We mould building-kit components on an 8 mm grid and sell them as boxed kits through toy shops. The range has nothing that drives, and retailers want a tracked remote-control building vehicle for next season.

1. Volume: 20,000 kits a year. Aim for a factory cost of 30 euros a kit without handset, with tooling spread over five years.
2. Children from 8 build it without tools from 350 to 500 loose pieces.
3. It mates with our range: hole and stud pitch 8.0 mm, beams 7.8 x 7.4, pin holes 4.9 with counterbores 6.1 x 0.8, pins 4.8, cross axles 4.8 over arms of 1.8, studs 4.8 x 1.7, bars 3.2.
4. Built size at most 300 x 200 x 180 mm, mass at most 600 g.
5. It turns on the spot, drives at about 0.16 m/s under load, and climbs a 20 degree slope and a 10 mm step. Dry indoor floors, and carpet with up to 3 mm of pile.
6. Builders can lengthen or shorten the running gear with more of the same pieces.
7. Rechargeable 3.7 V supply, 3.9 W at full load, 0.9 hours of driving. USB-C charging within 6 hours.
8. It obeys our 2.4 GHz handset and Bluetooth app, and stops when the signal is lost.
9. The cockpit cover opens by hand to at least 50 degrees and stays there. Two amber warning lights.
10. Fixed body panels take a fingertip load of 3 N at a free edge without breaking.
11. EN 71-1 and EN IEC 62115. The battery is reached only with a tool.
12. We have stamping, extrusion, injection presses, die casting, pad printing and a toolroom. Suppliers turn metal, mould rubber, wind springs, assemble electronics and sell motors and cells.

## Design

**What the floor asks of each track**

At the 600 g limit the vehicle weighs 5.9 N. A 20 degree slope takes 5.9 x sin 20 = 2.0 N. On a drive wheel of 24.3 mm radius that is 2.0 x 0.0243 / 2 = 0.024 N m a side, before friction in the track.

Turning on the spot scrubs 104 mm of track sideways. The road rollers and rear idlers bear the weight at its two ends, so with friction of 1.0, for rubber pads on a smooth floor, the moment is 1.0 x 5.9 x 0.104 / 2 = 0.31 N m. Tracks 139 mm apart supply it with 2.2 N each, or 0.054 N m at the wheel.

Track friction and the step are harder to predict, so I aim at about three times the slope torque.

**Clipped links, not a belt**

A rubber belt is one piece a side and quiet, but its length is fixed. Need 6 rules it out. Each track is therefore 57 acetal links at a pitch of 7.25 mm, 20 mm wide. Each link has a 1.9 mm bar at one end and two hooks at the other, with a 1.7 mm throat that snaps over the next bar. There is no tensioner; the number of links sets the slack.

Bare acetal grips a smooth floor at only some 0.2 to 0.3, and the slope asks for tan 20 = 0.36. Each link therefore carries a rubber pad 0.8 mm thick, which leaves 0.9 of the 1.7 mm between links and wings. Two stems with heads hold it in the link's outer slots. The factory fits the pads, since 114 more loose pieces would make 554.

**A nose higher than the tail**

With both idlers 16.8 mm above the floor, a 10 mm step meets the 16.8 mm track radius at 66 degrees from vertical. I bend the front arms up by 22.5 degrees, which puts the front idler at 22.9 mm. The step then meets the track at acos(12.9 / 16.8) = 40 degrees, a much easier angle to climb.

The bars of the lower run pass about 0.7 mm below the tips of the drive sprocket, so the drive wheel carries no weight. A road roller just inboard of it carries the front, and the rear idler the back.

The sprocket touches only the upper run, over 35 degrees. That seats two or three bars, with little in reserve. Whether they take the 0.24 / 0.0243 = 9.9 N of a stall without skipping is to be tested; if not, the sprocket needs more wrap.

**One box for both drives**

A separate motor unit on each side would leave the middle free. It would also need two pairs of shells and motor leads through the frame. The cost aim settles it: one ABS box, 80 x 96 x 24 mm, holds both motors, the gears, the board and the cell.

**Four gear stages**

An FA-130 can motor at 3.7 V gives 1.1 mN m at 0.47 A. Three stages of 32 to 10 teeth give 32.8 to 1, or about 0.028 N m after losses. That hardly covers the slope, and the vehicle would run far too fast.

Four stages give 105 to 1. At 73% efficiency that is 1.1 x 105 x 0.73 = 84 mN m at 62 rpm, or 0.16 m/s. A worm at some 40% would draw about 1.8 times the power for the same pull, and miss the running time.

Both tracks together can pull 2 x 0.085 / 0.0243 = 7.0 N, more than the vehicle weighs. On most floors the tracks slip first, so a stall means a jam. Stall torque is 0.24 N m, which puts 240 / 8 = 30 N on a tooth of the last stage. That stage meshes over 5.6 mm; the others mesh over 2 mm.

Pinions and output gears are PA6 and the cluster gears acetal. The pinions sit on the motor shafts; the other gears turn on 2 mm steel pins in the seam of the shells, the output gears also in the box's wall. An acetal cross axle takes the drive out through a side frame and a PA6 carrier, whose holes are its plain bearings.

**A frame of holes**

A moulded hull would be stiffer and cheaper, but would leave too little to build. I use ABS beams and open frames. Four upright frames tie the box to the deck and carry the track arms.

The spine rises along the 7-24-25 triangle. From its pivot, 24 mm down the slope and 32 mm square to it lands exactly 32 mm forward and 24 mm up, on the grid again. Sloping beams thus meet upright ones in standard holes.

Acetal pins hold the frame. Their ends are slit, with lips 5.3 mm across that spring through a 4.9 mm hole. I estimate 15 N to push one in and 25 N to pull it out.

**Skins on hidden lugs**

Body panels are 1.5 mm ABS skins with pin holes, axle holes or pegs underneath. The long flank is the worst case for need 10: its end stands 46 mm beyond its last post. There 3 N gives 138 N mm. Taken as a flat strip 14.4 mm wide, the skin sees 138 / 5.4 = 26 MPa. At 1 mm thick it would see 57 MPa and yield.

The canopy is smoked PC on two hinge links. The hinge pins' ribs measure 5.1 mm in undrafted 4.9 mm holes, and their friction is meant to hold the lid up.

**85 moulds for 20,000 kits**

The kit takes 2.28 million links and 1.68 million short pins a year, so injection moulding is the only candidate for them. Grip, colour and tight holes make it right for the rest. It asks for draft of 0.7 degrees, holes narrowest at the parting, and slides for holes that look sideways.

The cost aim makes me share moulds. One wing fits both sides. One handed pair of short panels makes the fenders and the side pods. One pair of fairings serves three places.

**Current and leads**

Two motors at rated torque take 0.94 A, or 3.5 W; radio and lights bring it to 3.9 W. A 1 Ah cell lasts 3.7 / 3.9 = 0.95 hours.

Each motor has its own bridge and a resettable fuse that trips by 1 A. On a low cell a jammed motor draws 1.1 x 3.3 / 3.7 = 0.98 A, which may not trip it, and turns 3.3 x 0.98 = 3.2 W into heat, about three times its loss at rated torque. A thermal cut-out glued to the flat of each can therefore opens one of the motor's leads at 80 degrees. A reversal draws about 3.5 A for some hundredths of a second, so a step-up converter holds the radio's 3.3 V.

Motor and cell leads stay inside the box. Four thin lamp leads run from its rear wall along the spine in two clips. No lead crosses a moving joint.

**Build order and service**

The factory lays in gears and motors, screws down the board, plugs the motors and closes the lid. The cell goes in from below behind a screwed hatch, and can be changed there on the built vehicle.

The builder pins the left side frames to the box, then the deck with its spine, then the right side frames, track arms and tracks. Chin, nose, cockpit, wings and rear cover follow.

**Check against the brief**

1. Cost: not costed; pieces and tooling must be priced before release. The single box and the shared moulds serve it; 85 moulds and the fitting of 114 pads a kit weigh against it, and the sliding idler will add two moulds.
2. Pieces: met, about 440 loose. Tools: none needed, since all the builder's joints snap or press. Whether children of 8 manage 15 N a pin is to be tested.
3. Range interfaces: met, except that some panels have holes off the 8 mm grid, and that holes cored from the side narrow to 4.82 mm, which clears a 4.8 mm pin by only 0.02 mm. Mouldings vary by more, so this is to be tried with pins of the range. Do you accept both? On-grid holes would reshape the panels, and wider ones grip less. The two studs under the beacons stand only 1.3 mm high and must rise to 1.7.
4. Size: met, about 267 x 178 x 163 mm over tail ledge, wheel hubs and antenna. Mass: estimated at 490 g, to be weighed.
5. Speed: 0.16 m/s by calculation with 3.7 V at the motors; what fuses and bridges take off that has to be worked out. Slope and turning: the torque is there; balance, the pads' grip and their hold in the links are to be tested. Step: to be tested. Carpet: the rear pulleys hang 5.2 mm above the floor, 2.2 mm clear of full pile; to be tested.
6. Changeable length: missed. The loop changes by single links, but with no tensioner an idler fits only where the links come out nearly even: 40 mm farther back takes 11 more, while 8 mm would need 2.2. The rear idler must slide by 7.25 / 2 = 3.6 mm and lock, which costs a new piece in the rear arm and another at the end of the beam inside the track, since its axle runs in both. How the two lock in line against the pull of the track has to be worked out.
7. Supply and power: 3.7 V and 3.9 W by calculation, but each motor's fuse holds 0.5 A against 0.47 A, and less in a warm box, so its rating must be reworked. Running time: 0.95 hours by calculation, if a new cell gives its whole charge; the margin is thin, so to be tested. Charging: 4 hours at 0.25 A plus the taper, to be tested.
8. Control: to be tested; the radio's program is still to be written, including its stop on loss of signal and its cut-off at stall. Until then only the fuses and the thermal cut-outs guard a jammed motor; whether the cut-outs open soon enough on a low cell is to be tested.
9. Lid: travel met at 60 degrees; holding to be tested. Lights: met, with two amber LEDs.
10. Panels: the flank's skin sees 26 MPa, and ABS yields at some 40, but that leaves out the sharp corner at its post, which needs a fillet and a test at 3 N; the others are to be tested.
11. Standards: to be tested. Battery access: met, since two screws hold the hatch.

Still open: beacons, their lamps and the front arms' bushes are push fits that I expect to come off at 8 to 9 N. Trim on a single pin can be turned by hand. At stall I estimate the last pinion at 0.6 of yield and the drive axle at 0.75, so a hand that forces a jammed wheel can break them. The fits must be tighter, the trim needs a second pin and the drive a slipping clutch, unless you agree to leave them so.

The sliding idler is still missing from the model that follows, and holds up its release.

design.py (build123d, millimetres) builds the pieces and their assembly, and ends with product, the parts list, where each made piece names the folder of its shop programs. Its other words: bodies: what moves as one, the first standing still; joins: how the copies of a body hold; joints: a tree, each at 0 in the pose drawn; holds_by: the pair that keeps a setting, or hand, or load; stops: copies that meet at the end of a range; couples: gears, screws, belts and cables; rolls: how it runs on the floor; cables: drawn only; order: each copy with the way it comes from, and how far; show: about six seconds of the product at work; along: threaded on before the wire is fixed; yearly: how many are made in a year; spec: the ratings, loads, sizes and flows of such a product; drives: what moves each axis. Part 1 of 3:

FILE: design.py
"""Tracked remote-control rover, a pin-and-beam building kit. x runs toward the tail, y across, z up."""
from collections import defaultdict
from functools import cache
from math import acos, atan2, cos, degrees, dist, hypot, pi, radians, sin, sqrt, tan

from build123d import *


# ---- The building system's standard faces: 8 mm grid, 4.8 pins, cross axles and studs, 3.2 bars
M = 8
THICK, WIDE = 7.8, 7.4  # a beam along its holes, and across them
FACE, END = THICK / 2, WIDE / 2
HOLE, SOCKET, RECESS = 4.9, 4.82, 6.1  # pin hole at its waist, side-cored hole at its far end, counterbore
SEAT = 3.1  # from the middle of a hole to the floor of its counterbore
PIN, PIN_BORE, COLLAR, LIP = 4.8, 3, 5.9, 5.3
SLIT, SLIT_ROOT = 1.2, 1.6  # the slit that lets a pin's end spring, and how near it comes to the middle of the collar
SPACER, PIN_AXLE, STOP_HEAD = 3, 6.3, 5.7  # what the hinge pin's collar adds to its length, the cross end of an axle pin, the head of a stop pin
RIBS = 5  # over the friction ribs, which stand on the springy halves of pins and pegs
AXLE, ARM, GRIP = 4.8, 1.8, 0.1  # over the tips, arm, and how tight a cross hole is
STUD, STUD_HIGH, BAR = 4.8, 1.7, 3.2
WALL, MARK = 1.5, 0.4  # skin of the panels, and the depth of its dimples and seams
DRAFT = 0.7  # on beams, frames and cores
SLOPE = tan(radians(DRAFT))
GRIP_DRAFT = 0.1  # on the short, polished cores of the thin wheels' axle holes

# ---- Running gear, as (x, z)
LOW, DECK = 16.8, 64.8  # lowest and highest row of the chassis, over a floor at z = 0
DRIVE, REAR, DISC, KNEE = (0, LOW + 2 * M), (96, LOW), (56, LOW), (-56, LOW)
ROAD = (-M, LOW)  # the roller that the lower run passes under, behind the large wheel
LEG, LEG_RISE = 2 * M, 22.5  # the front arms bend up to the idler
ARM_CORED = 3  # beyond the end of the axle in a front arm
TOE = (-LEG * cos(radians(LEG_RISE)), LEG * sin(radians(LEG_RISE)))
FRONT = (KNEE[0] + TOE[0], KNEE[1] + TOE[1])
SIDE_Y, INNER_Y, MIDDLE_Y, OUTER_Y = 52, 60, 68, 76  # layers of the side frames and track arms
WEB_OFFSET = 1.4  # of sprocket and drums, outward from the middle of their hubs
TRACK_Y = MIDDLE_Y + WEB_OFFSET
LINKS, PITCH, TRACK_WIDE, TREAD = 57, 7.25, 20, 4.5  # links in a loop, their pitch under pull, width, and hinge line to the face of the tread
TRACK_PAD, PAD_Y = (4.6, 4.4, 0.8), 7.4  # each land of a rubber pad, and the link's slot that holds it
TREAD_LONG, TREAD_THICK, TREAD_DEEP, LINK_BAR, CHAIN_GAP = 5.2, 1.1, 1.7, 1.9, 3.2
HOOK, HOOK_R, HOOK_TIP, HOOK_MOUTH, HOOK_PLAY = 2, 2.1, 1.8, 1.7, 0.1  # width, outer radius, reach of the jaws, throat, and room round the bar
HOOK_X = PITCH / 2 - HOOK_PLAY  # the bar bears on the hook's outer jaw, so the play adds nothing to the pitch
HORN, WEB = 3, CHAIN_GAP - 0.6  # how deep the cheeks straddle sprocket and drums, and how thick those are
SPROCKET_TEETH, ADDENDUM = 21, 1.5
LEAD_IN = 0.7  # off the sides of the teeth's tips, so that they draw in a link that a turn has pushed aside
SPROCKET_R = PITCH / 2 / sin(pi / SPROCKET_TEETH)
IDLER_R = LOW - TREAD - TRACK_PAD[2]  # hinge line of the links round an idler and under the road roller
ROAD_R, ROAD_WIDE = IDLER_R - HOOK_TIP - 0.05, 2.4  # it runs on the inner row of hooks
IDLER_TURN = 10
WHEEL_TEETH, WHEEL_SHIFT, WHEEL_RIM, WHEEL_DISC, WHEEL_BORE, WHEEL_KEY = 52, -0.5, 4.7, 6.6, 25, 2.4
DISC_RADII, LET_IN_R, LET_IN_X = (25.4, 26.4), 24.1, 19.9  # the face disc, which covers the teeth above and below, and what is left of it beyond the lugs
WHEEL_Y, HUB_Y = 74.5, 85  # back of the large wheel, and the row of its lugs
CARRIER_END, CARRIER_HALF, CARRIER_LUG, CARRIER_PINS = 52, 5.5, -12, (16, 48)  # the black block that bears the drive axle

# ---- Spine: it rises as the 7-24-25 triangle; (u, w) run along it and square to it
PIVOT = (48, DECK)
RISE_X, RISE_Z = 24 / 25, 7 / 25
HINGE = (-4.5, 42)  # cockpit lid, as (u, w)
LID_OPENS = 60
ROOF_RUN = hypot(5 * M, M)  # the roofs fall one hole in five against the spine
ROOF_TOP, ANTENNA_X, HOLDER_X, BEACON_X, LEDGE = 5.3, -26, -35.5, 83, 2.4
NECK, NECK_HIGH, NECK_X = 3, 4.5, -1.2  # the flat neck under the front of the roof's eye: its thickness and length, and where its pin lies
NOSE, NOSE_FALL = (-40, DECK), 37
CHIN, CHIN_ROOT = (-2 * M, LOW), 20  # foot of the chin's keel, which rises as the nose falls, and how far up it the panels begin

# ---- Power box
BOX_X0, BOX_X1, BOX_HALF, BOX_DEEP, BOX_WALL = -11.9, 68, 47.9, 12, 1.6
FLOOR = BOX_WALL - BOX_DEEP  # from the seam, which lies on the drive axis
RAIL_Z = LOW - DRIVE[1]
RAIL_SIDE_X, RAIL_FRONT_Y = (0, 16, 48), (-12, 12)
MODULE, PINION_TEETH, GEAR_TEETH, SHIFT = 0.5, 10, 32, 0.3
STAGE = GEAR_TEETH / PINION_TEETH
CENTRES = MODULE * (PINION_TEETH + GEAR_TEETH) / 2
GEAR_WIDE, FINAL_WIDE = 2, 5.6  # the last stage bears the stall torque
LEVEL, GEAR_Y, SHAFT, GEAR_PIN = 2.4, 32.4, 2, 18
MOTOR_X, MOTOR_Y, MOTOR_D, MOTOR_FLATS, MOTOR_LONG = 2 * CENTRES, 29.8, 20.1, 15.1, 25
TERMINAL = 4  # either side of the motor's middle
CUT_OUT, CUT_OUT_AT = (3, 12, 6), (23.2, -3.4)  # thermal cut-out on the motor's flat, and (y, z) of its middle
OUTPUT_Y = GEAR_Y + 3 * LEVEL
OUTPUT_LONG, OUTER_WALL_Y = BOX_HALF - 0.1 - OUTPUT_Y, OUTPUT_Y + FINAL_WIDE + 0.3
OUTPUT_BORE, OUTPUT_SOCKET = 2.4, 5
GEAR_PINS = [(CENTRES, BOX_HALF - 0.9 - GEAR_PIN), (0, OUTPUT_Y + OUTPUT_BORE - 0.2 - GEAR_PIN)]  # (x, y of the inner end)
SPIGOTS, SPIGOT, SPIGOT_HIGH = [(26, -42.5), (26, 42.5)], 4.4, 1.2  # they bring the half seats of base and lid into line
BOX_SCREWS, SCREW_SEAT = [(-4, -20), (-4, 20), *SPIGOTS], 3.2
BOARD_X, BOARD_LONG, BOARD_WIDE, BOARD_THICK = 50, 90, 32, 1.6
BOARD_Z = 0.6  # its posts stand so far above the seam, and the sockets' solder tails clear the roof of the cell's well
POST_ROWS = (-24.5, 36.3)  # the screws of board and hatch stand beyond the ends of the cell's well
BOARD_SCREWS = [(x, y) for x in (-12.6, 12.6) for y in POST_ROWS]
HATCH_SCREWS = [(BOARD_X, y) for y in POST_ROWS]
USB_Y, SWITCH_Y, LAMP_Y = -8, 10, 26
BOX_WINDOWS = [(y, wide, BOARD_Z + 6.8) for y, wide in ((USB_Y, 13), (SWITCH_Y, 12), (LAMP_Y, 10.8))]  # (y, wide, high): USB-C plug, power switch, beacons' socket
CELL, CELL_Y, PAD = (30, 42, 8), 1.5, (20, 30, 1.5)
WELL_X, WELL_WIDE, WELL_ENDS, WELL_ROOF, WELL_WALL = 50.5, 31.6, (-21.2, 33), -3, 1.3  # the cell's own room, open to the hatch only
BAY_Y, BLISTER = 28.4, 3  # the plug's bay beyond the cell, and the hatch's bulge over its leads

# ---- Keyed connectors JST PH (2 A) and XH (3 A)
# (pitch, length beyond the end contacts, thickness, depth, wall, depth of the mouth, how far the plug stands out)
PH, XH = (2, 3.9, 4.8, 7.6, 0.6, 4.85, 2), (2.5, 4.9, 5.75, 7, 0.8, 4.7, 2.8)
PLUG_Z = BOARD_Z + BOARD_THICK + PH[2] / 2
# (series, middle of the mouth, the way it looks, the way from contact 1 to the next, each contact's net and the colour of its lead)
PORTS = {
    "cell": (XH, (42, BAY_Y, BOARD_Z - XH[3]), (0, 0, -1), (1, 0, 0), [("VBAT", "red"), ("GND", "black"), ("NTC", "white")]),
    "left": (PH, (44, -14, PLUG_Z), (-1, 0, 0), (0, -1, 0), [("ML1", "red"), ("ML2", "black")]),
    "right": (PH, (44, 14, PLUG_Z), (-1, 0, 0), (0, -1, 0), [("MR1", "red"), ("MR2", "black")]),
    "lamps": (PH, (BOX_X1 - 0.4, LAMP_Y, PLUG_Z), (1, 0, 0), (0, 1, 0), [("LAMP1", "red"), ("LAMPS", "black"), ("LAMP2", "red"), ("LAMPS", "black")]),
}
CLIP_HOLES = (72, 112)  # holes of the right keel whose clips carry the beacons' leads

# ---- Panels are cut from cylinders: (radius, where the crest lies, its height, turn about Z, how much a flat takes off the crest)
ARCH = (27, 0, 4.1, 0, 0)  # the section that wings, fenders, pods and chin share; Y and Z count from its inner row of holes
ROLL, ROLL_DEEP, STEP = 4.1, 3.4, 16.5  # radius and depth of the rolled edge at a panel's root, and where it steps out to the straight edge
JOINT = 0.2  # a root stands back so far, where two panels meet
OUTER_ROW, OUTER_EDGE = 2 * M, 2 * M + END
SHORT_LONG, SHORT_WIDE, SHORT_CORNER = 40, 17.7, 26.5  # length, outer edge, and the end of that edge
SHORT_HOLES, SHORT_SOCKET = (20, 28), (7, -M)  # side holes, and (y, z) of the axle hole
SHORT_WELLS = [(12, SHORT_WIDE - END, -3, 4.6, THICK)]  # (x, y, floor, radius, depth of the eye)
WING_X, WING_HALF, WING_ROLL, WING_PINS, WING_DROP = 32, 46, 7.6, (-16, 32), 6  # its middle, half length, rolled ends, side holes, fall to the lower holes
WING_END_HOLES = [(0, 0), (M, -WING_DROP), (OUTER_ROW, -WING_DROP)]  # (y, z)
WING_WELLS = [(s * (WING_HALF - 14.5), OUTER_ROW, -4, 4.6, 5.6) for s in (-1, 1)]
WING_RING, WING_CORED, WING_RIB = 1.2, 5.6, 23  # how far an eye stands up in its well, the depth of the pockets in the ends, and where the ribs lie
WING_SKIRT, WING_HEM = WING_HALF - 10, -9.6  # half length and lower edge of the skirt
FENDER_SLOPE = 27.5
POD_SEAM, POD_Y, POD_Z = 92, 4.5 * M, LOW + 3 * M  # the seam of its halves, and the beam that takes their eyes
CHIN_HOLES, CHIN_WELL = (4, 20), (14, 14, -8, 8.6)  # side holes, and (x, y, floor, width) of the square well
CHIN_EYE, CHIN_TUBE = 32, 8.5  # the tube at the top, and its outer end
SHOULDER_FORM = (42, 4, 8.1, 90, 0)
SHOULDER_AT, LAMP_AT, LAMP_TILT = (-24, 44), (-0.5, -9.6, 5), 35  # the lamp's seat on the shoulder, and its lean forward
DECK_PANEL_FORM = (60, 0, 1.8, 0, 0)
DECK_PANEL_WELLS = [(35, -9.3, -1.5, 3.6, 3)]
FLANK_FORM, FLANK_ROOT, FLANK_STEP = (26, -4.3, 6, 0, 1.9), (-17.2, 29.4, 5.9), 21  # its root as (u, w, height over the spine's beams)
FLANK_WELLS = [(HINGE[0] - FLANK_ROOT[0], HINGE[1] - FLANK_ROOT[1], SPACER - FLANK_ROOT[2], 3.9, THICK)]
FLANK_PINS, TAIL_PINS = [(u, 4 * M) for u in (8, 24)], [(u, 2 * M) for u in (48, 88)]  # axle pins in the spine, as (u, w)
TAIL_FORM = (50, 16, 10.3, 0, 0)
TAIL_WELLS = [(64, 0, M, 3.5, THICK)]
TAIL_LUG, TAIL_LINK = 104, 128  # holes of the keel
FRONT_ROOF_FORM, REAR_ROOF_FORM = (60, 0, ROOF_TOP + 0.5, 0, 0), (190, 0, ROOF_TOP + 0.1, 0, 0)
REAR_ROOF_HOLES, REAR_ROOF_END = (8, 16, 24, 32, 49, 57), 69
REAR_COVER_FORM, REAR_COVER_PINS = (22, 6, 9.6, 90, 0), 2.5 * M
ROOT_CORED = 1.2  # the axle hole of a tapered panel grips so far before its floor, where an axle pin ends
# Tapered panels: (length, width of the root, form of the skin, side holes, side they open to, height of the axle hole, length of the rolled edge, dimple)
BLADE = (40, 12, (80, -4, 7.6, 0, 0), (20, 28), 1, 0, 0, (9, 4))
FAIRING = (38, 8.6, FLANK_FORM, (28,), -1, 0, STEP, (11, 0.6))
NOSE_PANEL = (33, 11.5, (22, 0, ROLL + 2.2, 0, 0), (20, 28), -1, 2.2, STEP, (9, 1.2))
# Canopy, from the hinge: (u, half width of the crown, its height, half width at the sill)
CANOPY_ROWS = [(-101, 6.2, -10.6, 6.6), (-90, 7.2, -4.8, 9.5), (-78, 8.6, -1.2, 14), (-64, 10.5, 1.6, 19.5), (-46, 13, 3.1, 24), (-29, 15, 3.3, 26.3), (-11, 15.6, 3.3, 27)]
SILL, CANOPY_PEG, HINGE_TOP = -11.5, -25, 1.5
SEAT_LINE, CONSOLE_LINE = [(-4.5, 0), (12, 0), (18.5, 15)], [(-4.5, 0), (4, 0), (12, 8.5)]
# Front lamp: its hub, the depth of its axle in the shoulder, and the rows of its tooth as (x, half width, top)
LAMP_R, LAMP_HIGH, LAMP_SOCKET = 4, 6, 3.6
LAMP_ROWS = [(1.5, 3.2, 5.7), (6, 3.9, 5.5), (12, 3.6, 4.6), (17, 2.5, 3.1), (21.5, 0.8, 1.3)]


# ---- Features that many pieces share
@cache
def turned(*profile):
    """A solid of revolution about Z, from (radius, z) corners."""
    with BuildPart() as solid:
        with BuildSketch(Plane.XZ):
            Polygon(*profile, align=None)
        revolve(axis=Axis.Z)
    return solid.part


def cone(radius, start, end):
    """A round post or core pin that has this radius at start and tapers toward end."""
    return turned((0, start), (radius, start), (radius - abs(end - start) * SLOPE, end), (0, end))


def drafted(outline, high, angle=DRAFT):
    """An outline raised from z = 0; its sides lean in by the angle."""
    with BuildPart() as solid:
        extrude(outline, high, dir=(0, 0, 1))
        draft([face for face in solid.faces() if abs(face.normal_at().Z) < 0.5], Plane.XY, angle)
    return solid.part


def barrelled(outline, half=FACE, angle=DRAFT):
    """An outline made solid both ways from the parting, with draft."""
    with BuildPart() as solid:
        add(drafted(outline, half, angle))
        mirror(about=Plane.XY)
    return solid.part


def waisted(outline, half=FACE):
    """A window that both halves of the mould form, narrowest at the parting."""
    return barrelled(outline, half, -DRAFT)


def round_eye():
    return turned((0, -FACE), (END - FACE * SLOPE, -FACE), (END, 0), (END - FACE * SLOPE, FACE), (0, FACE))


def pin_hole(slope=SLOPE):
    """The system's pin hole, counterbored at both ends."""
    half = [(HOLE / 2 + SEAT * slope, SEAT), (RECESS / 2 - 0.02, SEAT), (RECESS / 2, FACE + 0.1), (0, FACE + 0.1)]
    return turned(*[(r, -z) for r, z in half[::-1]], (HOLE / 2, 0), *half)


def socket(reach=FACE + 0.1):
    """A pin hole that one side core forms; a pin's lips catch behind its far end."""
    mouth = SOCKET / 2 + 2 * SEAT * SLOPE
    return turned((0, -SEAT - 0.3), (SOCKET / 2, -SEAT - 0.3), (mouth, SEAT), (RECESS / 2 - 0.02, SEAT), (RECESS / 2 + (reach - FACE) * SLOPE, reach), (0, reach))


def plain_socket(reach=FACE + 0.1):
    """A side-cored hole without counterbore, for a peg; half way down it is as wide as a pin hole's waist."""
    return cone(HOLE / 2 + reach * SLOPE, reach, -FACE - 0.2)


def cross(ease=0):
    """The section of a cross axle, eased all round."""
    with BuildSketch() as section:
        Rectangle(AXLE + ease, ARM + ease)
        Rectangle(ARM + ease, AXLE + ease)
    return section.sketch


@cache
def cross_hole(half=FACE + 0.1, angle=DRAFT):
    """A through hole that grips an axle."""
    return barrelled(cross(-GRIP), half, -angle)


@cache
def cross_socket(deep, reach=0.2, beyond=0):
    """A cross hole from z = 0 downward that one core forms; it grips at the depth deep, and may be cored out beyond."""
    return drafted(cross(-GRIP - 0.02 - 2 * beyond * SLOPE), deep + beyond + reach, -DRAFT).moved(Pos(0, 0, -deep - beyond))


def pocket(long, wide, deep, reach=0.2):
    """A square pocket from z = 0 downward, with draft."""
    with BuildSketch() as floor:
        Rectangle(long, wide)
    return drafted(floor.sketch, deep + reach, -DRAFT).moved(Pos(0, 0, -deep))


@cache
def peg(stand, hole=HOLE):
    """A split peg that points down from z = 0 into a pin hole, on a post that is stand high. Each half has a rib, and springs in by 0.05 along X."""
    rib, root = (RIBS + hole - HOLE) / 2, hole / 2 - 0.02
    with BuildPart() as post:
        add(turned((2, -6.3), (2.2, -6.3), (rib, -5.4), (rib, 0), (2, 0)))
        Box(M, 2, 2 * M, mode=Mode.INTERSECT)
        add(turned((1.45, -6.5), (2.2, -6.5), (root - 0.07, -6.1), (root, 0), (3.2, 0), (3.2 + stand * SLOPE, stand), (1.45 - (stand + 6.5) * SLOPE, stand)))
        with Locations(Pos(0, 0, -6.5) * Rot(180, 0, 0)):
            add(pocket(1, M, 6.5), mode=Mode.SUBTRACT)
    return post.part


def peg_pair(stand, apart, x=0, z=0):
    """Two pegs side by side along Y; their halves spring toward each other, and so take up an error of pitch."""
    return [peg(stand).moved(Pos(x, s * apart / 2, z) * Rot(0, 0, 90)) for s in (-1, 1)]


def gripping_hole(across, deep):
    """An eight-sided hole from z = 0 upward; four of its flats are as tight as ABS bears."""
    with BuildPart() as hole:
        with BuildSketch():
            Rectangle(across + 0.1, across + 0.1, rotation=45)
            Rectangle(across - 0.16, across - 0.16, mode=Mode.INTERSECT)
        extrude(amount=deep)
    return hole.part


@cache
def lug(span, back, front, top):
    """A round-bottomed lug for holes along Y, from x = 0 to span; it reaches up to top."""
    with BuildSketch() as foot:
        with Locations((span / 2, (back + front) / 2)):
            Rectangle(span + WIDE - 2 * END * SLOPE, front - back - 2 * END * SLOPE)
    with BuildPart() as block:
        with Locations((0, 0, -END)):
            add(drafted(foot.sketch, END + top, -DRAFT))
        fillet(block.edges().filter_by(Axis.Y).group_by(Axis.Z)[0], END - 0.2)
    return block.part


@cache
def crown(form, depth=0):
    """All that lies under a panel's outer face, or under a face so far below it."""
    radius, crest, top, turn, flat = form
    with BuildPart() as under:
        with BuildSketch(Plane.XZ if turn else Plane.YZ):
            with Locations((crest, top - radius)):
                Circle(radius - depth)
                Rectangle(500, 200, align=(Align.CENTER, Align.MAX))
            if flat:  # it meets the curve in a crease
                with Locations((crest, top - flat - depth)):
                    Rectangle(2 * radius, radius, align=(Align.CENTER, Align.MIN), mode=Mode.SUBTRACT)
        extrude(amount=220, both=True)
    return under.part


def height(form):
    return form[2] - form[4]


def prism(outline):
    with BuildPart() as solid:
        with BuildSketch():
            Polygon(*outline, align=None)
        extrude(amount=60, both=True)
    return solid.part


def roll(form, start, end):
    """The rolled edge on a panel's straight side."""
    with BuildPart() as edge:
        with BuildSketch(Plane.YZ.offset(start)):
            with Locations((0, height(form) - ROLL)):
                Circle(ROLL)
                Circle(ROLL - WALL, mode=Mode.SUBTRACT)
            with Locations((0, height(form) - ROLL_DEEP)):
                Rectangle(M, M, align=(Align.MAX, Align.MIN), mode=Mode.INTERSECT)
        extrude(amount=end - start)
    return edge.part


def over_roll(form, start, end, depth):
    """The corner that lies over a face so far inside a rolled edge."""
    with BuildPart() as corner:
        with BuildSketch(Plane.YZ.offset(start)):
            with Locations((-0.5, height(form) - ROLL_DEEP + 0.2)):
                Rectangle(4 * M, 4 * M, align=(Align.MAX, Align.MIN))
            with Locations((0, height(form) - ROLL)):
                Circle(ROLL - depth, mode=Mode.SUBTRACT)
        extrude(amount=end - start)
    return corner.part


def under(form, *solids, rolls=()):
    """Posts and lugs, ended inside a panel's skin."""
    with BuildPart() as ended:
        add(list(solids))
        add(crown(form, 0.5), mode=Mode.INTERSECT)
        for start, end in rolls:
            add(over_roll(form, start, end, 0.6), mode=Mode.SUBTRACT)
    return ended.part


def notch(well, top):
    """The gap round the outer half of an eye whose well breaks through the panel's edge, up to top."""
    x, y, _, radius, _ = well
    with BuildPart() as gap:
        with BuildSketch(Plane.XY.offset(top)):
            with Locations((x, y)):
                Circle(radius + 0.25)
                Rectangle(WIDE + 0.6, M, align=(Align.CENTER, Align.MIN))
                Rectangle(3 * M, 3 * M, align=(Align.CENTER, Align.MIN), mode=Mode.INTERSECT)
        extrude(amount=-3 * M)
    return gap.part


def axle_post(x, y, z):
    """A post under a panel, from z upward, whose cross hole takes an axle pin."""
    with BuildPart() as post:
        add(cone(END + 0.2, 2 * M, 0.1))
        with Locations(Pos(0, 0, 0.1) * Rot(180, 0, 0)):
            add(cross_socket(PIN_AXLE), mode=Mode.SUBTRACT)
    return post.part.moved(Pos(x, y, z))


def panel(form, outline, wells=(), dimples=(), slope=SLOPE, grooves=(), dimple=2.1, rolls=(), notched=False):
    """A curved skin with its rolled edges (from, to), dimples and grooves (x, y, long, wide), and with eyes that lie sunk in wells."""
    with BuildPart() as skin:
        add(prism(outline))
        add(crown(form), mode=Mode.INTERSECT)
        add(crown(form, WALL), mode=Mode.SUBTRACT)
        for start, end in rolls:
            add(roll(form, start, end))
        for x, y, floor, radius, deep in wells:
            with BuildPart(mode=Mode.PRIVATE) as cup:
                add(under(form, cone(radius + 1.4, floor + 20, floor - 1.3).moved(Pos(x, y))))
                add(prism(outline), mode=Mode.INTERSECT)
            add(cup.part)
            if notched:
                add(notch((x, y, floor, radius, deep), M), mode=Mode.SUBTRACT)
            with Locations((x, y)):
                add(cone(radius + 0.2, floor + 20, floor), mode=Mode.SUBTRACT)
                add(cone(END, floor, floor - deep))
            with Locations((x, y, floor - FACE)):
                add(pin_hole(slope), mode=Mode.SUBTRACT)
        if dimples or grooves:
            with BuildPart(mode=Mode.PRIVATE) as marks:
                for x, y in dimples:
                    with Locations((x, y)):
                        Cylinder(dimple, 80)
                for x, y, long, wide in grooves:
                    with Locations((x, y)):
                        Box(long, wide, 80)
                add(crown(form, MARK), mode=Mode.SUBTRACT)
            add(marks.part, mode=Mode.SUBTRACT)
    return skin.part


def other_hand(piece):
    with BuildPart() as mirrored:
        add(piece)
        mirror(about=Plane.XZ, mode=Mode.REPLACE)
    return mirrored.part


def facing(point, way):
    """The place of a hole whose mouth looks along way."""
    return Location(Plane(point, (0, 0, 1), way))


def spur(module, teeth, shift=0, turn=0):
    """Involute teeth of 20 degrees with backlash; the first lies at the angle turn."""
    pitch, angle = module * teeth / 2, radians(20)
    base, root, tip = pitch * cos(angle), pitch + module * (shift - 1.25), pitch + module * (shift + 0.95)
    start = max(base, root)

    def flank(radius, k, side):
        roll = acos(min(base / radius, 1))
        half = (pi / 2 + 2 * shift * tan(angle) - 0.1) / teeth + tan(angle) - angle - tan(roll) + roll
        at = radians(turn) + 2 * pi * k / teeth + side * half
        return radius * cos(at), radius * sin(at)

    with BuildSketch() as wheel:
        with BuildLine():
            for k in range(teeth):
                ThreePointArc(*[flank(r, k, -1) for r in (start, (start + tip) / 2, tip)])
                Line(flank(tip, k, -1), flank(tip, k, 1))
                ThreePointArc(*[flank(r, k, 1) for r in (tip, (start + tip) / 2, start)])
                floor = [flank(root, k, 1), flank(root, k + 1, -1)] if root < base else []
                Polyline(flank(start, k, 1), *floor, flank(start, k + 1, -1))
        make_face()
    return wheel.sketch


# ---- Pins and axles
def pin_end(at):
    """Outline of a pin's end in the layer which starts at z = at."""
    return [(PIN / 2, at + 7.2), (2.1, at + 7.9), (PIN_BORE / 2, at + 7.9)]


@cache
def pin_catch(at, ribs=RIBS, wide=1.4):
    """A lip and a friction rib on each springy half of that end; they look along X.

    A lip is the shank's own round set outward, so it fades toward the slit and passes the hole once its half has sprung in.
    It has a ramp of 35 degrees to go in and one of 45 to come out: about 15 N and 25 N by hand."""
    stand = (LIP - PIN) / 2
    foot = PIN / 2 - stand - 0.1
    with BuildPart() as catch:
        add(turned((2, at + 4.2), (2.3, at + 4.2), (ribs / 2, at + 5), (ribs / 2, at + 7.3), (2, at + 7.3)))
        Box(M, wide, 5 * M, mode=Mode.INTERSECT)
        with Locations((-stand, 0, at), (stand, 0, at)):
            add(turned((0, 7), (foot, 7), (PIN / 2, 7.35), (PIN / 2, 7.4), (foot, 7.9), (0, 7.9)))
        Cylinder(PIN_BORE / 2 + 0.2, 5 * M, mode=Mode.SUBTRACT)
    return catch.part


@cache
def make_pin(long=False, ribs=RIBS, wide=1.4, spacer=0):
    """The middle of a long pin is plain: what sits on it is shut in between the collar and the layer that the far lips hold."""
    collar, far = [(PIN / 2, -0.7), (COLLAR / 2, -0.7), (COLLAR / 2, spacer + 0.7), (PIN / 2, spacer + 0.7)], M * long + spacer
    with BuildPart() as pin:
        add(turned(*[(r, -z) for r, z in pin_end(0)[::-1]], *collar, *pin_end(far), (PIN_BORE / 2 - 0.1, FACE * long)))
        add([pin_catch(far, ribs, wide), pin_catch(0, ribs, wide).moved(Rot(180, 0, 0))])
        with Locations((0, 0, -SLIT_ROOT - M / 2), (0, 0, SLIT_ROOT + M / 2 + far)):
            Box(SLIT, M, M, mode=Mode.SUBTRACT)
    return pin.part


def make_hinge_pin():
    """Its ribs are higher and broader, so that they hold the lid and don't wear off, and its long collar is a spacer."""
    return make_pin(False, RIBS + 0.1, 3, SPACER)


@cache
def half_pin(ribs=RIBS):
    """A pin's end with its half of the collar, from z = 0 downward, for pieces that carry one of their own."""
    with BuildPart() as pin:
        add(turned((0, -0.1), (COLLAR / 2, -0.1), (COLLAR / 2, 0.7), (PIN / 2, 0.7), *pin_end(0), (PIN_BORE / 2 - 0.1, 1), (0, 1)))
        add(pin_catch(0, ribs))
        with Locations((0, 0, SLIT_ROOT + M / 2)):
            Box(SLIT, M, M, mode=Mode.SUBTRACT)
    return pin.part.moved(Rot(180, 0, 0))


@cache
def make_stop_pin():
    """A pin with a hollow head; it backs the lower edge of a tail panel."""
    with BuildPart() as pin:
        add(turned((0, 0), (END, 0), (END, STOP_HEAD), (HOLE / 2, STOP_HEAD), (HOLE / 2 - 0.1, 1), (0, 1)))
        add(half_pin())
    return pin.part


@cache
def make_axle_pin():
    with BuildPart() as pin:
        extrude(cross(), PIN_AXLE)
        add(turned((0, 0), (AXLE / 2, 0), (AXLE / 2, PIN_AXLE - 0.6), (1.8, PIN_AXLE), (0, PIN_AXLE)), mode=Mode.INTERSECT)
        add(half_pin())
    return pin.part


def make_long_pin():
    return make_pin(True)


@cache
def make_axle(modules):
    half = (modules * M - 0.4) / 2
    with BuildPart() as axle:
        extrude(cross(), half, both=True)
        add(turned((0, -half), (1.8, -half), (AXLE / 2, 0.6 - half), (AXLE / 2, half - 0.6), (1.8, half), (0, half)), mode=Mode.INTERSECT)
    return axle.part


@cache
def make_headed_axle():
    """z = 0 lies under the head."""
    with BuildPart() as axle:
        with Locations((0, 0, -15.3)):
            add(make_axle(4))
        add(turned((0, 0), (3.1, 0), (3.1, 0.6), (2.8, 0.9), (0, 0.9)))
    return axle.part


# ---- Beams, frames and connectors
@cache
def beam_pockets():
    """The pockets in both faces of a beam, between two holes."""
    with BuildSketch() as waist:
        Rectangle(M / 2, WIDE - 2.5)
        with Locations((-M / 2, 0), (M / 2, 0)):
            Circle(3.6, mode=Mode.SUBTRACT)
    with BuildPart() as pockets:
        with Locations((0, 0, 1.3)):
            add(drafted(waist.sketch, FACE - 1.2, -DRAFT))
        mirror(about=Plane.XY)
    return pockets.part


@cache
def beam(holes, crossed=None, turn=0):
    """A beam through the given holes; one of them may be a cross hole."""
    with BuildSketch() as outline:
        bends = [holes[0], *[b for a, b, c in zip(holes, holes[1:], holes[2:]) if abs(a[1] + c[1] - 2 * b[1]) > 0.01], holes[-1]]
        for a, b in zip(bends, bends[1:]):
            SlotCenterPoint(((a[0] + b[0]) / 2, (a[1] + b[1]) / 2), b, WIDE)
    with BuildPart() as part:
        add(barrelled(outline.sketch))
        with Locations(*[((a[0] + b[0]) / 2, a[1]) for a, b in zip(holes, holes[1:]) if a[1] == b[1]]):
            add(beam_pockets(), mode=Mode.SUBTRACT)
        with Locations(*[hole for k, hole in enumerate(holes) if k != crossed]):
            add(pin_hole(), mode=Mode.SUBTRACT)
        if crossed is not None:
            with Locations(Pos(*holes[crossed]) * Rot(0, 0, turn)):
                add(cross_hole(), mode=Mode.SUBTRACT)
    return part.part


def row(count):
    return tuple((M * k, 0) for k in range(count))


def make_beam(count):
    return beam(row(count))


def make_link_beam():
    return beam(row(2), 0)


def make_nose_beam():
    return beam(row(7), 0, NOSE_FALL)


def make_bent_beam():
    return beam((TOE, (TOE[0] / 2, TOE[1] / 2), *row(8)), 4)


def make_cranked_beam():
    with BuildSketch() as window:
        with Locations((2.5 * M, -M / 2)):
            Rectangle(3, WIDE - 2.5, rotation=-45)
    with BuildPart() as cranked:
        add(beam((*row(3), *[(M * k, -M) for k in range(3, 7)])))
        add(waisted(window.sketch, FACE + 0.1), mode=Mode.SUBTRACT)
    return cranked.part


def frame_side_holes(count):
    """Side holes of a frame of 5 by count holes, by the way they look."""
    half = (count - 1) * M / 2
    holes = {(0, s, 0): [(M * k - half, s * 2 * M, 0) for k in range(1, count, 2)] for s in (-1, 1)}
    return holes | {(s, 0, 0): [(s * half, y, 0) for y in (-M, 0, M)] for s in (-1, 1)}


@cache
def make_frame(count):
    long = (count - 1) * M
    with BuildSketch() as outline:
        RectangleRounded(long + WIDE, 4 * M + WIDE, END)
    with BuildSketch() as window:
        Rectangle(long - WIDE + 0.1, 4 * M - WIDE + 0.1)
        Rectangle(long - 2 * SEAT + 0.1, 2 * M + RECESS)  # room for the pins' lips
        with GridLocations(2 * M, 0, count // 2, 1):
            Rectangle(RECESS, 4 * M - 2 * SEAT + 0.1)
    with BuildPart() as frame:
        add(barrelled(outline.sketch))
        add(waisted(window.sketch), mode=Mode.SUBTRACT)
        with GridLocations(2 * M, 4 * M, count // 2 + 1, 2):
            add(pin_hole(), mode=Mode.SUBTRACT)
        with Locations(*[facing(p, way) for way, points in frame_side_holes(count).items() for p in points]):
            add(socket(), mode=Mode.SUBTRACT)
    return frame.part


def turn_beam_side_holes():
    return [facing((M * k, 0, 0), (0, 1, 0)) for k in range(0, 15, 2)]


@cache
def make_turn_beam():
    """Fifteen holes that look up and sideways in turn."""
    with BuildSketch() as outline:
        with Locations((7 * M, 0)):
            Rectangle(14 * M + WIDE + 0.4, WIDE)
        with Locations(*[(M * k, -END) for k in range(0, 15, 2)]):
            Rectangle(RECESS, 2 * (END - SEAT), mode=Mode.SUBTRACT)
    with BuildPart() as part:
        add(barrelled(outline.sketch))
        with Locations(*row(15)[1::2]):
            add(pin_hole(), mode=Mode.SUBTRACT)
        with Locations(*turn_beam_side_holes()):
            add(socket(), mode=Mode.SUBTRACT)
    return part.part


@cache
def make_sleeve():
    with BuildPart() as sleeve:
        add(round_eye())
        add(pin_hole(), mode=Mode.SUBTRACT)
    return sleeve.part


@cache
def make_bush():
    with BuildPart() as bush:
        add(round_eye())
        add(cross_hole(), mode=Mode.SUBTRACT)
    return bush.part


def barrel(long):
    """The round arm of a connector, along +X."""
    return turned((0, 0), (3.6, 0), (3.6, long - 0.3), (3.3, long), (0, long)).moved(Rot(0, 90, 0))


@cache
def make_end_connector():
    with BuildPart() as connector:
        add([round_eye(), barrel(M + FACE)])
        add(pin_hole(), mode=Mode.SUBTRACT)
        with Locations(facing((M + FACE, 0, 0), (1, 0, 0))):
            add(cross_socket(M), mode=Mode.SUBTRACT)
    return connector.part


@cache
def make_straight_connector():
    with BuildPart() as connector:
        add([round_eye(), barrel(M + FACE), barrel(M + FACE).moved(Rot(0, 0, 180))])
        add(cross_hole(), mode=Mode.SUBTRACT)
        with Locations(*[facing((s * (M + FACE), 0, 0), (s, 0, 0)) for s in (-1, 1)]):
            add(cross_socket(M), mode=Mode.SUBTRACT)
    return connector.part


@cache
def make_front_arm():
    """An angle connector: the knee is its origin, and the idler's eye ends its front leg."""
    with BuildSketch() as leg:
        SlotCenterPoint((TOE[0] / 2, TOE[1] / 2), TOE, WIDE)
    with BuildPart() as arm:
        add([barrelled(leg.sketch), barrel(2 * M - 0.1)])
        with Locations((0, 0), TOE, (TOE[0] / 2, TOE[1] / 2)):
            add(pin_hole(), mode=Mode.SUBTRACT)
        with Locations(facing((2 * M - 0.1, 0, 0), (1, 0, 0))):
            add(cross_socket(M, beyond=ARM_CORED), mode=Mode.SUBTRACT)
    return arm.part


@cache
def make_cross_block():
    """A pin hole along Z, and one module on a cross hole along Y."""
    with BuildSketch() as outline:
        Circle(END)
        Rectangle(M + END, WIDE, align=(Align.MIN, Align.CENTER))
    with BuildPart() as block:
        add(barrelled(outline.sketch))
        with BuildSketch(Plane.XZ):
            with Locations((M - 0.3, 0)):
                Circle(FACE + 0.05)
                Rectangle(2 * M, 2 * M, align=(Align.MAX, Align.CENTER))
        extrude(amount=M, both=True, mode=Mode.INTERSECT)
        with Locations((4.4, 0, FACE), (4.4, 0, -FACE)):
            Box(1.1, 5.2, 4.4, mode=Mode.SUBTRACT)
        add(pin_hole(), mode=Mode.SUBTRACT)
        with Locations(facing((M, END, 0), (0, 1, 0))):
            add(cross_socket(WIDE + 0.2), mode=Mode.SUBTRACT)
    return block.part


@cache
def make_eye_pin(crossed=False):
    """An eye along Z with a pin along +X."""
    shank = [(0, 0), (3.2, 0), (3.2, FACE), (COLLAR / 2, FACE), (COLLAR / 2, M / 2 + 0.7), (PIN / 2, M / 2 + 0.7)]
    with BuildPart() as eye:
        add([round_eye(), turned(*shank, *pin_end(M / 2), (PIN_BORE / 2 - 0.1, M / 2), (0, M / 2)).moved(Rot(0, 90, 0))])
        add(pin_catch(M / 2).moved(Rot(0, 90, 0) * Rot(0, 0, 90)))
        with Locations((M + SLIT_ROOT, 0, 0)):
            Box(M, SLIT, M, mode=Mode.SUBTRACT)
        add(cross_hole() if crossed else pin_hole(), mode=Mode.SUBTRACT)
    return eye.part


def make_axle_eye_pin():
    return make_eye_pin(True)


@cache
def make_eye_axle():
    """An eye along Z with an axle along +X, whose collar stands one module from the eye."""
    with BuildPart() as eye:
        with Locations(Pos(M + 1.1, 0, 0) * Rot(0, 90, 0)):
            add(make_axle(1.75))
        add([round_eye(), turned((0, M - 1), (3.1, M - 1), (3.1, M), (0, M)).moved(Rot(0, 90, 0))])
        add(pin_hole(), mode=Mode.SUBTRACT)
    return eye.part


def roof_eye_pin():
    return Pos(NECK_HIGH, NECK_X, 0) * Rot(0, -90, 0) * Rot(0, 0, 90)


@cache
def make_roof_eye():
    """An eye along Z on a flat neck, which runs down along +X from the eye's front to a pin."""
    with BuildSketch() as outline:
        Circle(END)
        with Locations((0, -END)):
            Rectangle(NECK_HIGH, NECK, align=(Align.MIN, Align.MIN))
    with BuildPart() as eye:
        add([barrelled(outline.sketch), half_pin().moved(roof_eye_pin())])
        add(pin_hole(), mode=Mode.SUBTRACT)
    return eye.part


@cache
def make_lead_clip():
    """An eye pin whose eye is open: a ribbon lead slips in edgewise and then lies across the slit."""
    with BuildPart() as clip:
        add(make_eye_pin())
        with Locations((-END, 0, 0)):
            Box(END, SLIT, M, mode=Mode.SUBTRACT)
    return clip.part


# ---- Running gear
@cache
def make_track_link():
    """The bar lies at -X, the hooks at +X, and the tread looks along +Z."""
    hinge, half, plate = PITCH / 2, TREAD_LONG / 2, TREAD - TREAD_THICK
    with BuildPart() as link:
        with BuildSketch(Plane.XZ):
            with Locations((0, TREAD)):
                Rectangle(2 * half, TREAD_DEEP, align=(Align.CENTER, Align.MAX))
            with Locations((0, plate)):
                Rectangle(2 * half - 1.8, 2, align=(Align.CENTER, Align.MAX), mode=Mode.SUBTRACT)
        extrude(amount=TRACK_WIDE / 2, both=True)
        with Locations((0, 0, plate - 1)):
            Box(PITCH, CHAIN_GAP, 2, mode=Mode.SUBTRACT)  # room for a tooth
        with BuildSketch():
            with GridLocations(0, 3.7, 1, 5):
                SlotOverall(3.4, 2.3)
        extrude(amount=TREAD, mode=Mode.SUBTRACT)
        with BuildSketch(*[Plane.XZ.offset(s * (CHAIN_GAP / 2 + 0.5)) for s in (-1, 1)]):
            with Locations((-hinge, 0)):
                Circle(1.7)
            horn = [(-hinge - 1.4, -0.8), (-hinge - 0.3, -HORN), (-hinge + 1.4, -HORN)]
            Polygon(*horn, (1, -1.7), (1, plate), (-half, plate), (-half, 1.7), (-hinge, 1.7), align=None)
        extrude(amount=0.5, both=True)
        with BuildSketch(*[Plane.XZ.offset(s * (CHAIN_GAP / 2 + 1.2 + HOOK / 2)) for s in (-1, 1)]):
            Polygon((HOOK_X, -1.7), (HOOK_X, 1.7), (half, 1.7), (half, plate), (-1, plate), (-1, -1.7), align=None)
            with Locations((HOOK_X, 0)):
                Circle(HOOK_R)
                Circle(LINK_BAR / 2 + HOOK_PLAY, mode=Mode.SUBTRACT)
                jaw = [(HOOK_MOUTH / 2, 0), (HOOK_MOUTH / 2, -0.9), (HOOK_MOUTH / 2 + 0.5, -HOOK_R)]  # throat and lead-in
                Polygon(*[(-x, z) for x, z in jaw], *jaw[::-1], align=None, mode=Mode.SUBTRACT)
        extrude(amount=HOOK / 2, both=True)
        with Locations(*[(0, s * (CHAIN_GAP / 2 + 1.1), plate) for s in (-1, 1)]):
            Box(2, 0.4, plate + 1.7, align=(Align.CENTER, Align.CENTER, Align.MAX))  # the step between the cheeks
        with Locations((-hinge, 0, 0)):
            Cylinder(LINK_BAR / 2, CHAIN_GAP + 2.4 + 2 * HOOK, rotation=(90, 0, 0))
    return link.part


@cache
def make_track_pad():
    """Rubber, drawn in the place of its link: two lands with headed stems, and a narrow bridge that leaves room for the next link's hooks."""
    long, wide, high = TRACK_PAD
    plate = TREAD - TREAD_THICK
    with BuildPart() as pad:
        with BuildSketch(Plane.XY.offset(TREAD)):
            Rectangle(2.4, 2 * PAD_Y)
            with GridLocations(0, 2 * PAD_Y, 1, 2):
                Rectangle(long, wide)
        extrude(amount=high)
        with BuildSketch(Plane.XY.offset(plate)):
            with GridLocations(0, 2 * PAD_Y, 1, 2):
                SlotOverall(3.3, 2.2)
        extrude(amount=TREAD_THICK + 0.1)
        with BuildSketch(Plane.XY.offset(plate)):
            with GridLocations(0, 2 * PAD_Y, 1, 2):
                Rectangle(3.2, 3.3)
        extrude(amount=-0.5)  # heads, which lie between the edges of the tread
    return pad.part


@cache
def hub():
    """The hub of sprocket and drums, whose web lies at z = 0."""
    ends = [(END - abs(z) * SLOPE, z) for z in (-FACE - WEB_OFFSET, 0, FACE - WEB_OFFSET)]
    return turned((0, ends[0][1]), *ends, (0, ends[-1][1]))


def tooth_lead_in(tip):
    """The ring that comes off the side of teeth which stand on z = 0 and reach out to the radius tip."""
    return turned((tip - ADDENDUM, 0), (tip + ADDENDUM, 0), (tip + ADDENDUM, 2 * LEAD_IN))


@cache
def make_sprocket():
    """Inner half of the large wheel; a pocket lies on +X."""
    step, ring = WHEEL_Y - TRACK_Y, WHEEL_BORE / 2
    with BuildPart() as sprocket:
        with BuildSketch():
            Circle(SPROCKET_R + ADDENDUM)  # teeth and web
            with PolarLocations(SPROCKET_R, SPROCKET_TEETH):
                Circle(LINK_BAR / 2 + 0.3, mode=Mode.SUBTRACT)
                Polygon((-0.5, -1.1), (2, -2.3), (2, 2.3), (-0.5, 1.1), align=None, mode=Mode.SUBTRACT)
            with PolarLocations(18, 7):
                Circle(2.8, mode=Mode.SUBTRACT)
        extrude(amount=WEB / 2, both=True)
        with Locations(Pos(0, 0, -WEB / 2), Pos(0, 0, WEB / 2) * Rot(180, 0, 0)):
            add(tooth_lead_in(SPROCKET_R + ADDENDUM), mode=Mode.SUBTRACT)
        add(turned((ring - 1.7, 0), (ring + 1.2, 0), (ring + 1.1, step), (ring + 0.16, step), (ring + 0.1, step + WHEEL_RIM), (ring - 0.3, step + WHEEL_RIM + 0.6), (ring - 1.5, step + WHEEL_RIM + 0.6)))
        with Locations((0, 0, step + M)):
            Box(2 * WHEEL_BORE, WHEEL_KEY + 0.2, 2 * M, mode=Mode.SUBTRACT)  # slots for the outer half's keys
        add(hub())
        add(cross_hole(FACE + 2 * WEB_OFFSET), mode=Mode.SUBTRACT)
    return sprocket.part


def wheel_lug_holes():
    return {(s, 0, 0): [(s * 2 * M, y, HUB_Y - WHEEL_Y) for y in (-M, 0, M)] for s in (-1, 1)}


def wheel_pockets(grow=0):
    """Cored from the back, under the lugs."""
    return [Pos(s * 16.5, 0, 4) * Rot(180, 0, 0) * pocket(4.2 + 2 * grow, 20 + 2 * grow, 2.9 + grow) for s in (-1, 1)]


@cache
def make_large_wheel():
    ring, high = WHEEL_BORE / 2, HUB_Y - WHEEL_Y
    with BuildPart() as wheel:
        with BuildSketch(Plane.XY.offset(WHEEL_RIM)):
            Ellipse(*DISC_RADII)
        extrude(amount=WHEEL_DISC - WHEEL_RIM)
        chamfer(wheel.edges().group_by(Axis.Z)[-1], 0.4)
        with Locations(*[(s * (LET_IN_X + M), 0, WHEEL_DISC) for s in (-1, 1)]):
            Box(2 * M, 3 * M - 1, M, mode=Mode.SUBTRACT)  # the disc is let in before the lugs
        add(cone(LET_IN_R, WHEEL_RIM, WHEEL_RIM + 0.7))
        extrude(spur(1, WHEEL_TEETH, WHEEL_SHIFT), WHEEL_RIM)
        add(tooth_lead_in(WHEEL_TEETH / 2 + WHEEL_SHIFT + 0.95), mode=Mode.SUBTRACT)  # on the back, for the links' outer hooks
        add(turned((ring + 1.6, 0), (22.8, 0), (22.7, 4.1), (ring + 1.7, 4.1)), mode=Mode.SUBTRACT)
        for way, points in wheel_lug_holes().items():
            for point in points:
                with Locations(Plane(point, (0, way[0], 0), (0, 0, -1)).location):
                    add(lug(0.7, -SEAT, FACE, high - WHEEL_RIM).moved(Pos(-0.35, 0)))
            with Locations(Pos(points[1][0], 0, high + END + 0.5) * Rot(180, 0, 0) * Pos(0, 0, END)):
                add(pocket(1.4, 2 * M + 1.4, END, 1))  # rib along the three eyes
            with Locations(*[facing(point, way) for point in points]):
                add(socket(), mode=Mode.SUBTRACT)
        add(wheel_pockets(), mode=Mode.SUBTRACT)
        add(turned((0, 0), (ring + WHEEL_RIM * SLOPE, 0), (ring, WHEEL_RIM), (ring + 0.1, WHEEL_DISC), (0, WHEEL_DISC)), mode=Mode.SUBTRACT)
        with Locations(*[(0, s * (ring - 0.4), WHEEL_RIM) for s in (-1, 1)]):
            Box(WHEEL_KEY, 2, WHEEL_RIM - 0.5, align=(Align.CENTER, Align.CENTER, Align.MAX))  # keys
    return wheel.part


@cache
def make_flanged_wheel():
    with BuildPart() as wheel:
        add(turned((0, 0), (10.8, 0), (10.8, 0.9), (8.4, 1.6), (8.3, 3), (8, 3.3), (3.4, 3.2), (0, 3.2)))
        with BuildSketch(Plane.XY.offset(2.2)):
            Circle(6.8)
            Circle(3.9, mode=Mode.SUBTRACT)
            with PolarLocations(5, 12):
                Rectangle(4, 1.05, mode=Mode.SUBTRACT)
        extrude(amount=2, mode=Mode.SUBTRACT)
        with Locations((0, 0, 1.6)):
            add(cross_hole(1.7, GRIP_DRAFT), mode=Mode.SUBTRACT)
    return wheel.part


@cache
def make_drum():
    """It carries the bars of the links, and runs between their cheeks."""
    rim = IDLER_R - LINK_BAR / 2 - 0.05
    half = [(rim, WEB / 2 - 0.2), (rim - 0.2, WEB / 2), (0, WEB / 2)]
    with BuildPart() as drum:
        add([turned(*[(r, -z) for r, z in half[::-1]], *half), hub()])
        add(cross_hole(FACE + 2 * WEB_OFFSET), mode=Mode.SUBTRACT)
    return drum.part


@cache
def make_road_roller():
    """A wheel on a smooth pin of its own. It carries the front of the rover, and leads the lower run up to the front idler."""
    with BuildSketch() as section:
        with Locations((0, ROAD_WIDE / 2)):
            Rectangle(3 * M, ROAD_WIDE)
    with BuildPart() as roller:
        add(barrelled(section.sketch, 1.5 * M).moved(Rot(90, 0, 0)))
        Cylinder(ROAD_R, M, mode=Mode.INTERSECT)
        add(half_pin(PIN - 0.1))
    return roller.part


def carrier_lug_holes():
    return {(-1, 0, 0): [(CARRIER_LUG, y, 0) for y in (-M, 0, M)]}


def carrier_pockets(grow=0):
    """Cored from the inner face, between the holes."""
    return [Pos(x, 0, -FACE) * Rot(180, 0, 0) * pocket(long + 2 * grow, 6.8 + 2 * grow, THICK - 1.6 + grow) for x, long in ((-5.2, 1.8), (8, 7.6), (25.6, 11), (38.2, 11))]


@cache
def make_wheel_carrier():
    """The fixed black block behind a large wheel: it bears the drive axle at the origin, and ends in a lug of three eyes. Z looks outward."""
    with BuildSketch() as bar:
        with Locations((CARRIER_LUG, 0)):
            Rectangle(CARRIER_END - CARRIER_LUG, 2 * CARRIER_HALF, align=(Align.MIN, Align.CENTER))
        fillet(bar.vertices().group_by(Axis.X)[-1], 3.6)
    with BuildSketch() as eyes:
        with Locations((CARRIER_LUG - FACE, 0)):
            Rectangle(FACE + SEAT, 2 * M + WIDE, align=(Align.MIN, Align.CENTER))
    with BuildSketch() as window:
        with Locations((CARRIER_LUG + SEAT + 0.8, 0)):
            Rectangle(1.6, RECESS)  # room for a pin's lips
    with BuildPart() as carrier:
        add(barrelled(bar.sketch))
        fillet(carrier.edges().group_by(Axis.Z)[-1].sort_by(Axis.X)[1:], 2.4)
        add(barrelled(eyes.sketch))
        add([waisted(window.sketch), *carrier_pockets()], mode=Mode.SUBTRACT)
        with Locations((0, 0), (CARRIER_PINS[0], 0)):
            add(pin_hole(), mode=Mode.SUBTRACT)
        with Locations(Pos(CARRIER_PINS[1], 0, -FACE) * Rot(180, 0, 0)):
            add(cross_socket(PIN_AXLE), mode=Mode.SUBTRACT)
        with Locations(*[facing(point, way) for way, points in carrier_lug_holes().items() for point in points]):
            add(socket(), mode=Mode.SUBTRACT)
    return carrier.part

@cache
def make_pulley():
    half = [(11.6, 0.6), (11.3, 1.9), (10.7, 1.9), (10.5, 1.3), (3.8, 1.3), (3.6, 1.9), (0, 1.9)]
    with BuildPart() as pulley:
        add(turned(*[(r, -z) for r, z in half[::-1]], *half))
        with PolarLocations(M - 0.2, 6):
            Cylinder(PIN / 2, M, mode=Mode.SUBTRACT)
        with BuildSketch(mode=Mode.PRIVATE) as slits:  # they let the hub spring
            Rectangle(0.7, 9)
            with GridLocations(0, 9, 1, 2):
                Circle(0.6)
        add(waisted(slits.sketch, 2), mode=Mode.SUBTRACT)
        add(cross_hole(2, GRIP_DRAFT), mode=Mode.SUBTRACT)
    return pulley.part


@cache
def make_disc_roller():
    with BuildPart() as disc:
        add(turned((HOLE / 2 + 0.05, 0), (3.5, 0), (3.5, 1), (11, 1), (11, 2.3), (3.5, 2.3), (3.4, 3), (HOLE / 2 + 0.05, 3)))
    return disc.part


# ---- Panels. Handed ones are drawn for one side and mirrored for the other
def tapered_pockets(size, reach=2):
    """Where the skin stands high over the lugs, their slides core the room between: (way, pocket)."""
    _, _, form, holes, _, root, *_ = size
    if len(holes) == 1:
        return []
    if height(form) - root < 6:
        return [("-Y", facing(((holes[0] + holes[1]) / 2, -END, 3.4), (0, -1, 0)) * pocket(1.6, 2.2, 5.2, reach))]
    over_holes = facing(((holes[0] + holes[-1]) / 2, END, 4.25), (0, 1, 0)) * pocket(1.1, holes[-1] - holes[0] + 4, 5.5, reach)
    return [("+Y", over_holes), ("-X", facing((0, 0, 4.5), (-1, 0, 0)) * pocket(2, 4.8, M, reach))]


@cache
def tapered_panel(size):
    """A small tapered panel: an axle hole at its root, and pin holes across its tip."""
    long, wide, form, holes, side, root, step, dimple = size
    high, rolls = height(form), [(0, step)] if step else []
    at_root = [(1.6, wide), (0.5, wide - 0.5), (0, wide - 1.6), (0, 0), (step, 0), (step, -FACE)] if step else [(2, wide), (0, wide), (0, -FACE)]
    outline = [(long - 2, -FACE), (long, -2), (long, 2), (long - 3, 4.8), *at_root]
    with BuildPart() as part:
        add(panel(form, outline, dimples=[dimple], rolls=rolls))
        back, front = (-SEAT, END) if side > 0 else (-END, SEAT)
        lugs = lug(holes[-1] - holes[0], back, front, high).moved(Pos(holes[0], 0)), lug(0, -9.3, -0.1, high).moved(Pos(0, 0, root) * Rot(0, 0, 90))
        add(under(form, *lugs, rolls=rolls))
        with Locations(*[facing((x, 0, 0), (0, side, 0)) for x in holes]):
            add(socket(), mode=Mode.SUBTRACT)
        with Locations(facing((0.1, 0, root), (-1, 0, 0))):
            add(cross_socket(M - ROOT_CORED, beyond=ROOT_CORED), mode=Mode.SUBTRACT)
        add([room for _, room in tapered_pockets(size)], mode=Mode.SUBTRACT)
    return part.part


def make_blade_a():
    return tapered_panel(BLADE)


def make_blade_b():
    return other_hand(make_blade_a())


def make_fairing_a():
    return tapered_panel(FAIRING)


def make_fairing_b():
    return other_hand(make_fairing_a())


def make_nose_panel_right():
    return tapered_panel(NOSE_PANEL)


def make_nose_panel_left():
    return other_hand(make_nose_panel_right())


def short_pocket(reach=0.2):
    """Cored from the root, over the axle hole."""
    return facing((JOINT, SHORT_SOCKET[0] - 0.3, -1.9), (-1, 0, 0)) * pocket(4.8, 4, M - 1.2, reach)


@cache
def make_short_panel_a():
    """Fender and half pod. X runs from the root to the tip; its eye hangs under a well that breaks through the outer edge."""
    outline = [(JOINT, 0), (STEP, 0), (STEP, -FACE), (SHORT_LONG - 3, -FACE), (SHORT_LONG, -1.6), (SHORT_LONG, 1), (SHORT_CORNER, SHORT_WIDE), (JOINT, SHORT_WIDE)]
    rolls = [(JOINT, STEP)]
    with BuildPart() as short:
        add(panel(ARCH, outline, SHORT_WELLS, [(12, 1.2)], rolls=rolls, notched=True))
        lugs = lug(M, -END, SEAT, M).moved(Pos(SHORT_HOLES[0], 0)), lug(0, -9.4, -JOINT - 0.15, 2 * M).moved(Pos(0, SHORT_SOCKET[0] - 0.1, SHORT_SOCKET[1]) * Rot(0, 0, 90))
        add(under(ARCH, *lugs, rolls=rolls))
        for x, y, floor, radius, _ in SHORT_WELLS:
            add(cone(radius + 0.2, floor + 20, floor).moved(Pos(x, y)), mode=Mode.SUBTRACT)
        with Locations(*[facing((x, 0, 0), (0, -1, 0)) for x in SHORT_HOLES]):
            add(socket(), mode=Mode.SUBTRACT)
        with Locations(facing((JOINT, *SHORT_SOCKET), (-1, 0, 0))):
            add(cross_socket(M), mode=Mode.SUBTRACT)
        add(short_pocket(), mode=Mode.SUBTRACT)
    return short.part


def make_short_panel_b():
    return other_hand(make_short_panel_a())


def wing_holes():
    """By the way they look: three in each end, and four in the inner edge."""
    holes = {(s, 0, 0): [(s * (WING_HALF - FACE), y, z) for y, z in WING_END_HOLES] for s in (-1, 1)}
    return holes | {(0, -1, 0): [(s * x, 0, 0) for x in WING_PINS for s in (-1, 1)]}


def wing_pocket(s, reach=0.2):
    """Cored from each end, between the skin and the lower holes."""
    with BuildSketch() as section:
        Polygon((4.6, -2.1), (13.4, -2.1), (13.4, -1.5), (9.5, 0.6), (4.6, 2), align=None)
    with BuildPart() as room:
        add(drafted(section.sketch, WING_CORED + reach, -DRAFT).moved(Plane.YZ.offset(WING_HALF - WING_CORED).location))
        if s < 0:
            mirror(about=Plane.YZ, mode=Mode.REPLACE)
    return room.part


def wing_rolls():
    return [(-WING_HALF, WING_ROLL - WING_HALF), (WING_HALF - WING_ROLL, WING_HALF)]


def well_slot(well, grow=0):
    """The flat recess in the inner wall of a wing's well."""
    x, y, floor, radius, _ = well
    return Pos(x, y - radius - 0.1, floor + 2 * M) * pocket(3.2 + 2 * grow, 1.2 + 2 * grow, 2 * M + 1.3 * bool(grow))


@cache
def make_wing():
    """The long curved panel, the same for both sides; its origin is the middle of its inner row."""
    half = [(WING_HALF - WING_ROLL, -FACE), (WING_HALF - WING_ROLL, 0), (WING_HALF, 0), (WING_HALF, OUTER_EDGE)]
    with BuildPart() as end:
        add([lug(0.8, -FACE + 0.1, SEAT, M).moved(Pos(-0.8, 0)), lug(M, -FACE + 0.1, SEAT, 2 * M).moved(Pos(-OUTER_ROW, 0, -WING_DROP))])
    with BuildPart() as ends:
        add(end.part.moved(Pos(FACE - WING_HALF, 0, 0) * Rot(0, 0, -90)))
        mirror(about=Plane.YZ)
    with BuildPart() as wing:
        add(panel(ARCH, half + [(-x, y) for x, y in half[::-1]], rolls=wing_rolls()))
        skirt = pocket(2 * WING_SKIRT, 1.3, -WING_HEM).moved(Pos(0, OUTER_EDGE - 0.8, 0))
        sides = [lug(0, -END, SEAT, M).moved(Pos(*point)) for point in wing_holes()[0, -1, 0]]
        ribs = [pocket(0.9, OUTER_EDGE + 2, WIDE).moved(Pos(s * WING_RIB, OUTER_ROW / 2 - 0.5, FACE)) for s in (-1, 1)]
        cups = [cone(radius + 1.4, floor + 20, floor - 1.3).moved(Pos(x, y)) for x, y, floor, radius, _ in WING_WELLS]
        with BuildPart(mode=Mode.PRIVATE) as inside:
            add(under(ARCH, skirt, ends.part, *sides, *ribs, *cups, *[well_slot(well, 1.1) for well in WING_WELLS], rolls=wing_rolls()))
            split(bisect_by=Plane.XZ.offset(-OUTER_EDGE))
        add(inside.part)
        for x, y, floor, radius, deep in WING_WELLS:
            with Locations((x, y)):
                add(cone(radius + 0.2, floor + 20, floor), mode=Mode.SUBTRACT)
                add([cone(END - 0.05, floor, floor - deep), cone(END + 0.1, floor, floor + WING_RING)])
            with Locations((x, y, floor + WING_RING - FACE)):
                add(pin_hole(), mode=Mode.SUBTRACT)
        add([well_slot(well) for well in WING_WELLS] + [wing_pocket(s) for s in (-1, 1)], mode=Mode.SUBTRACT)
        with Locations(*[facing(point, way) for way, points in wing_holes().items() for point in points]):
            add(socket(), mode=Mode.SUBTRACT)
    return wing.part


def wing_eye(k):
    """Where the eye in one of the wing's front holes lies, on the right side."""
    y, z = WING_END_HOLES[k]
    return WING_X - WING_HALF - M / 2 - 0.1, SIDE_Y + y, DECK + M + z


def lamp_seat():
    """On the shoulder; Z is the axis of the lamp's hub."""
    return Pos(*LAMP_AT) * Rot(0, -LAMP_TILT, 0)


def lamp_socket():
    """The sunk seat of the lamp's hub and tooth, and the slanted cross hole under it.

    The hole's side arms are wide enough for the halves of the mould to meet in them; the other two grip the axle."""
    with BuildSketch() as floor:
        SlotCenterPoint((M / 2, 0), (0, 0), 2 * LAMP_R + 0.6)
    with BuildSketch(Plane.XY.offset(-LAMP_SOCKET)) as hole:
        add(cross(-GRIP))
        Rectangle(LAMP_SOCKET * tan(radians(LAMP_TILT)) + 0.2, AXLE - GRIP)
    with BuildPart() as room:
        add(drafted(floor.sketch, M, -DRAFT))
        extrude(hole.sketch, LAMP_SOCKET)
    return room.part.moved(lamp_seat())


def lamp_boss(grow=0):
    """The slanted pad under the shoulder that holds the seat."""
    with BuildSketch() as outline:
        with Locations(LAMP_AT[:2]):
            SlotCenterToCenter(5, 2 * (LAMP_R + 1.4 + grow))
    with BuildPart() as boss:
        with Locations((0, 0, 0.1)):
            add(drafted(outline.sketch, 2 * M, -DRAFT))
        split(bisect_by=Plane(lamp_seat()).offset(-LAMP_SOCKET))
    return boss.part
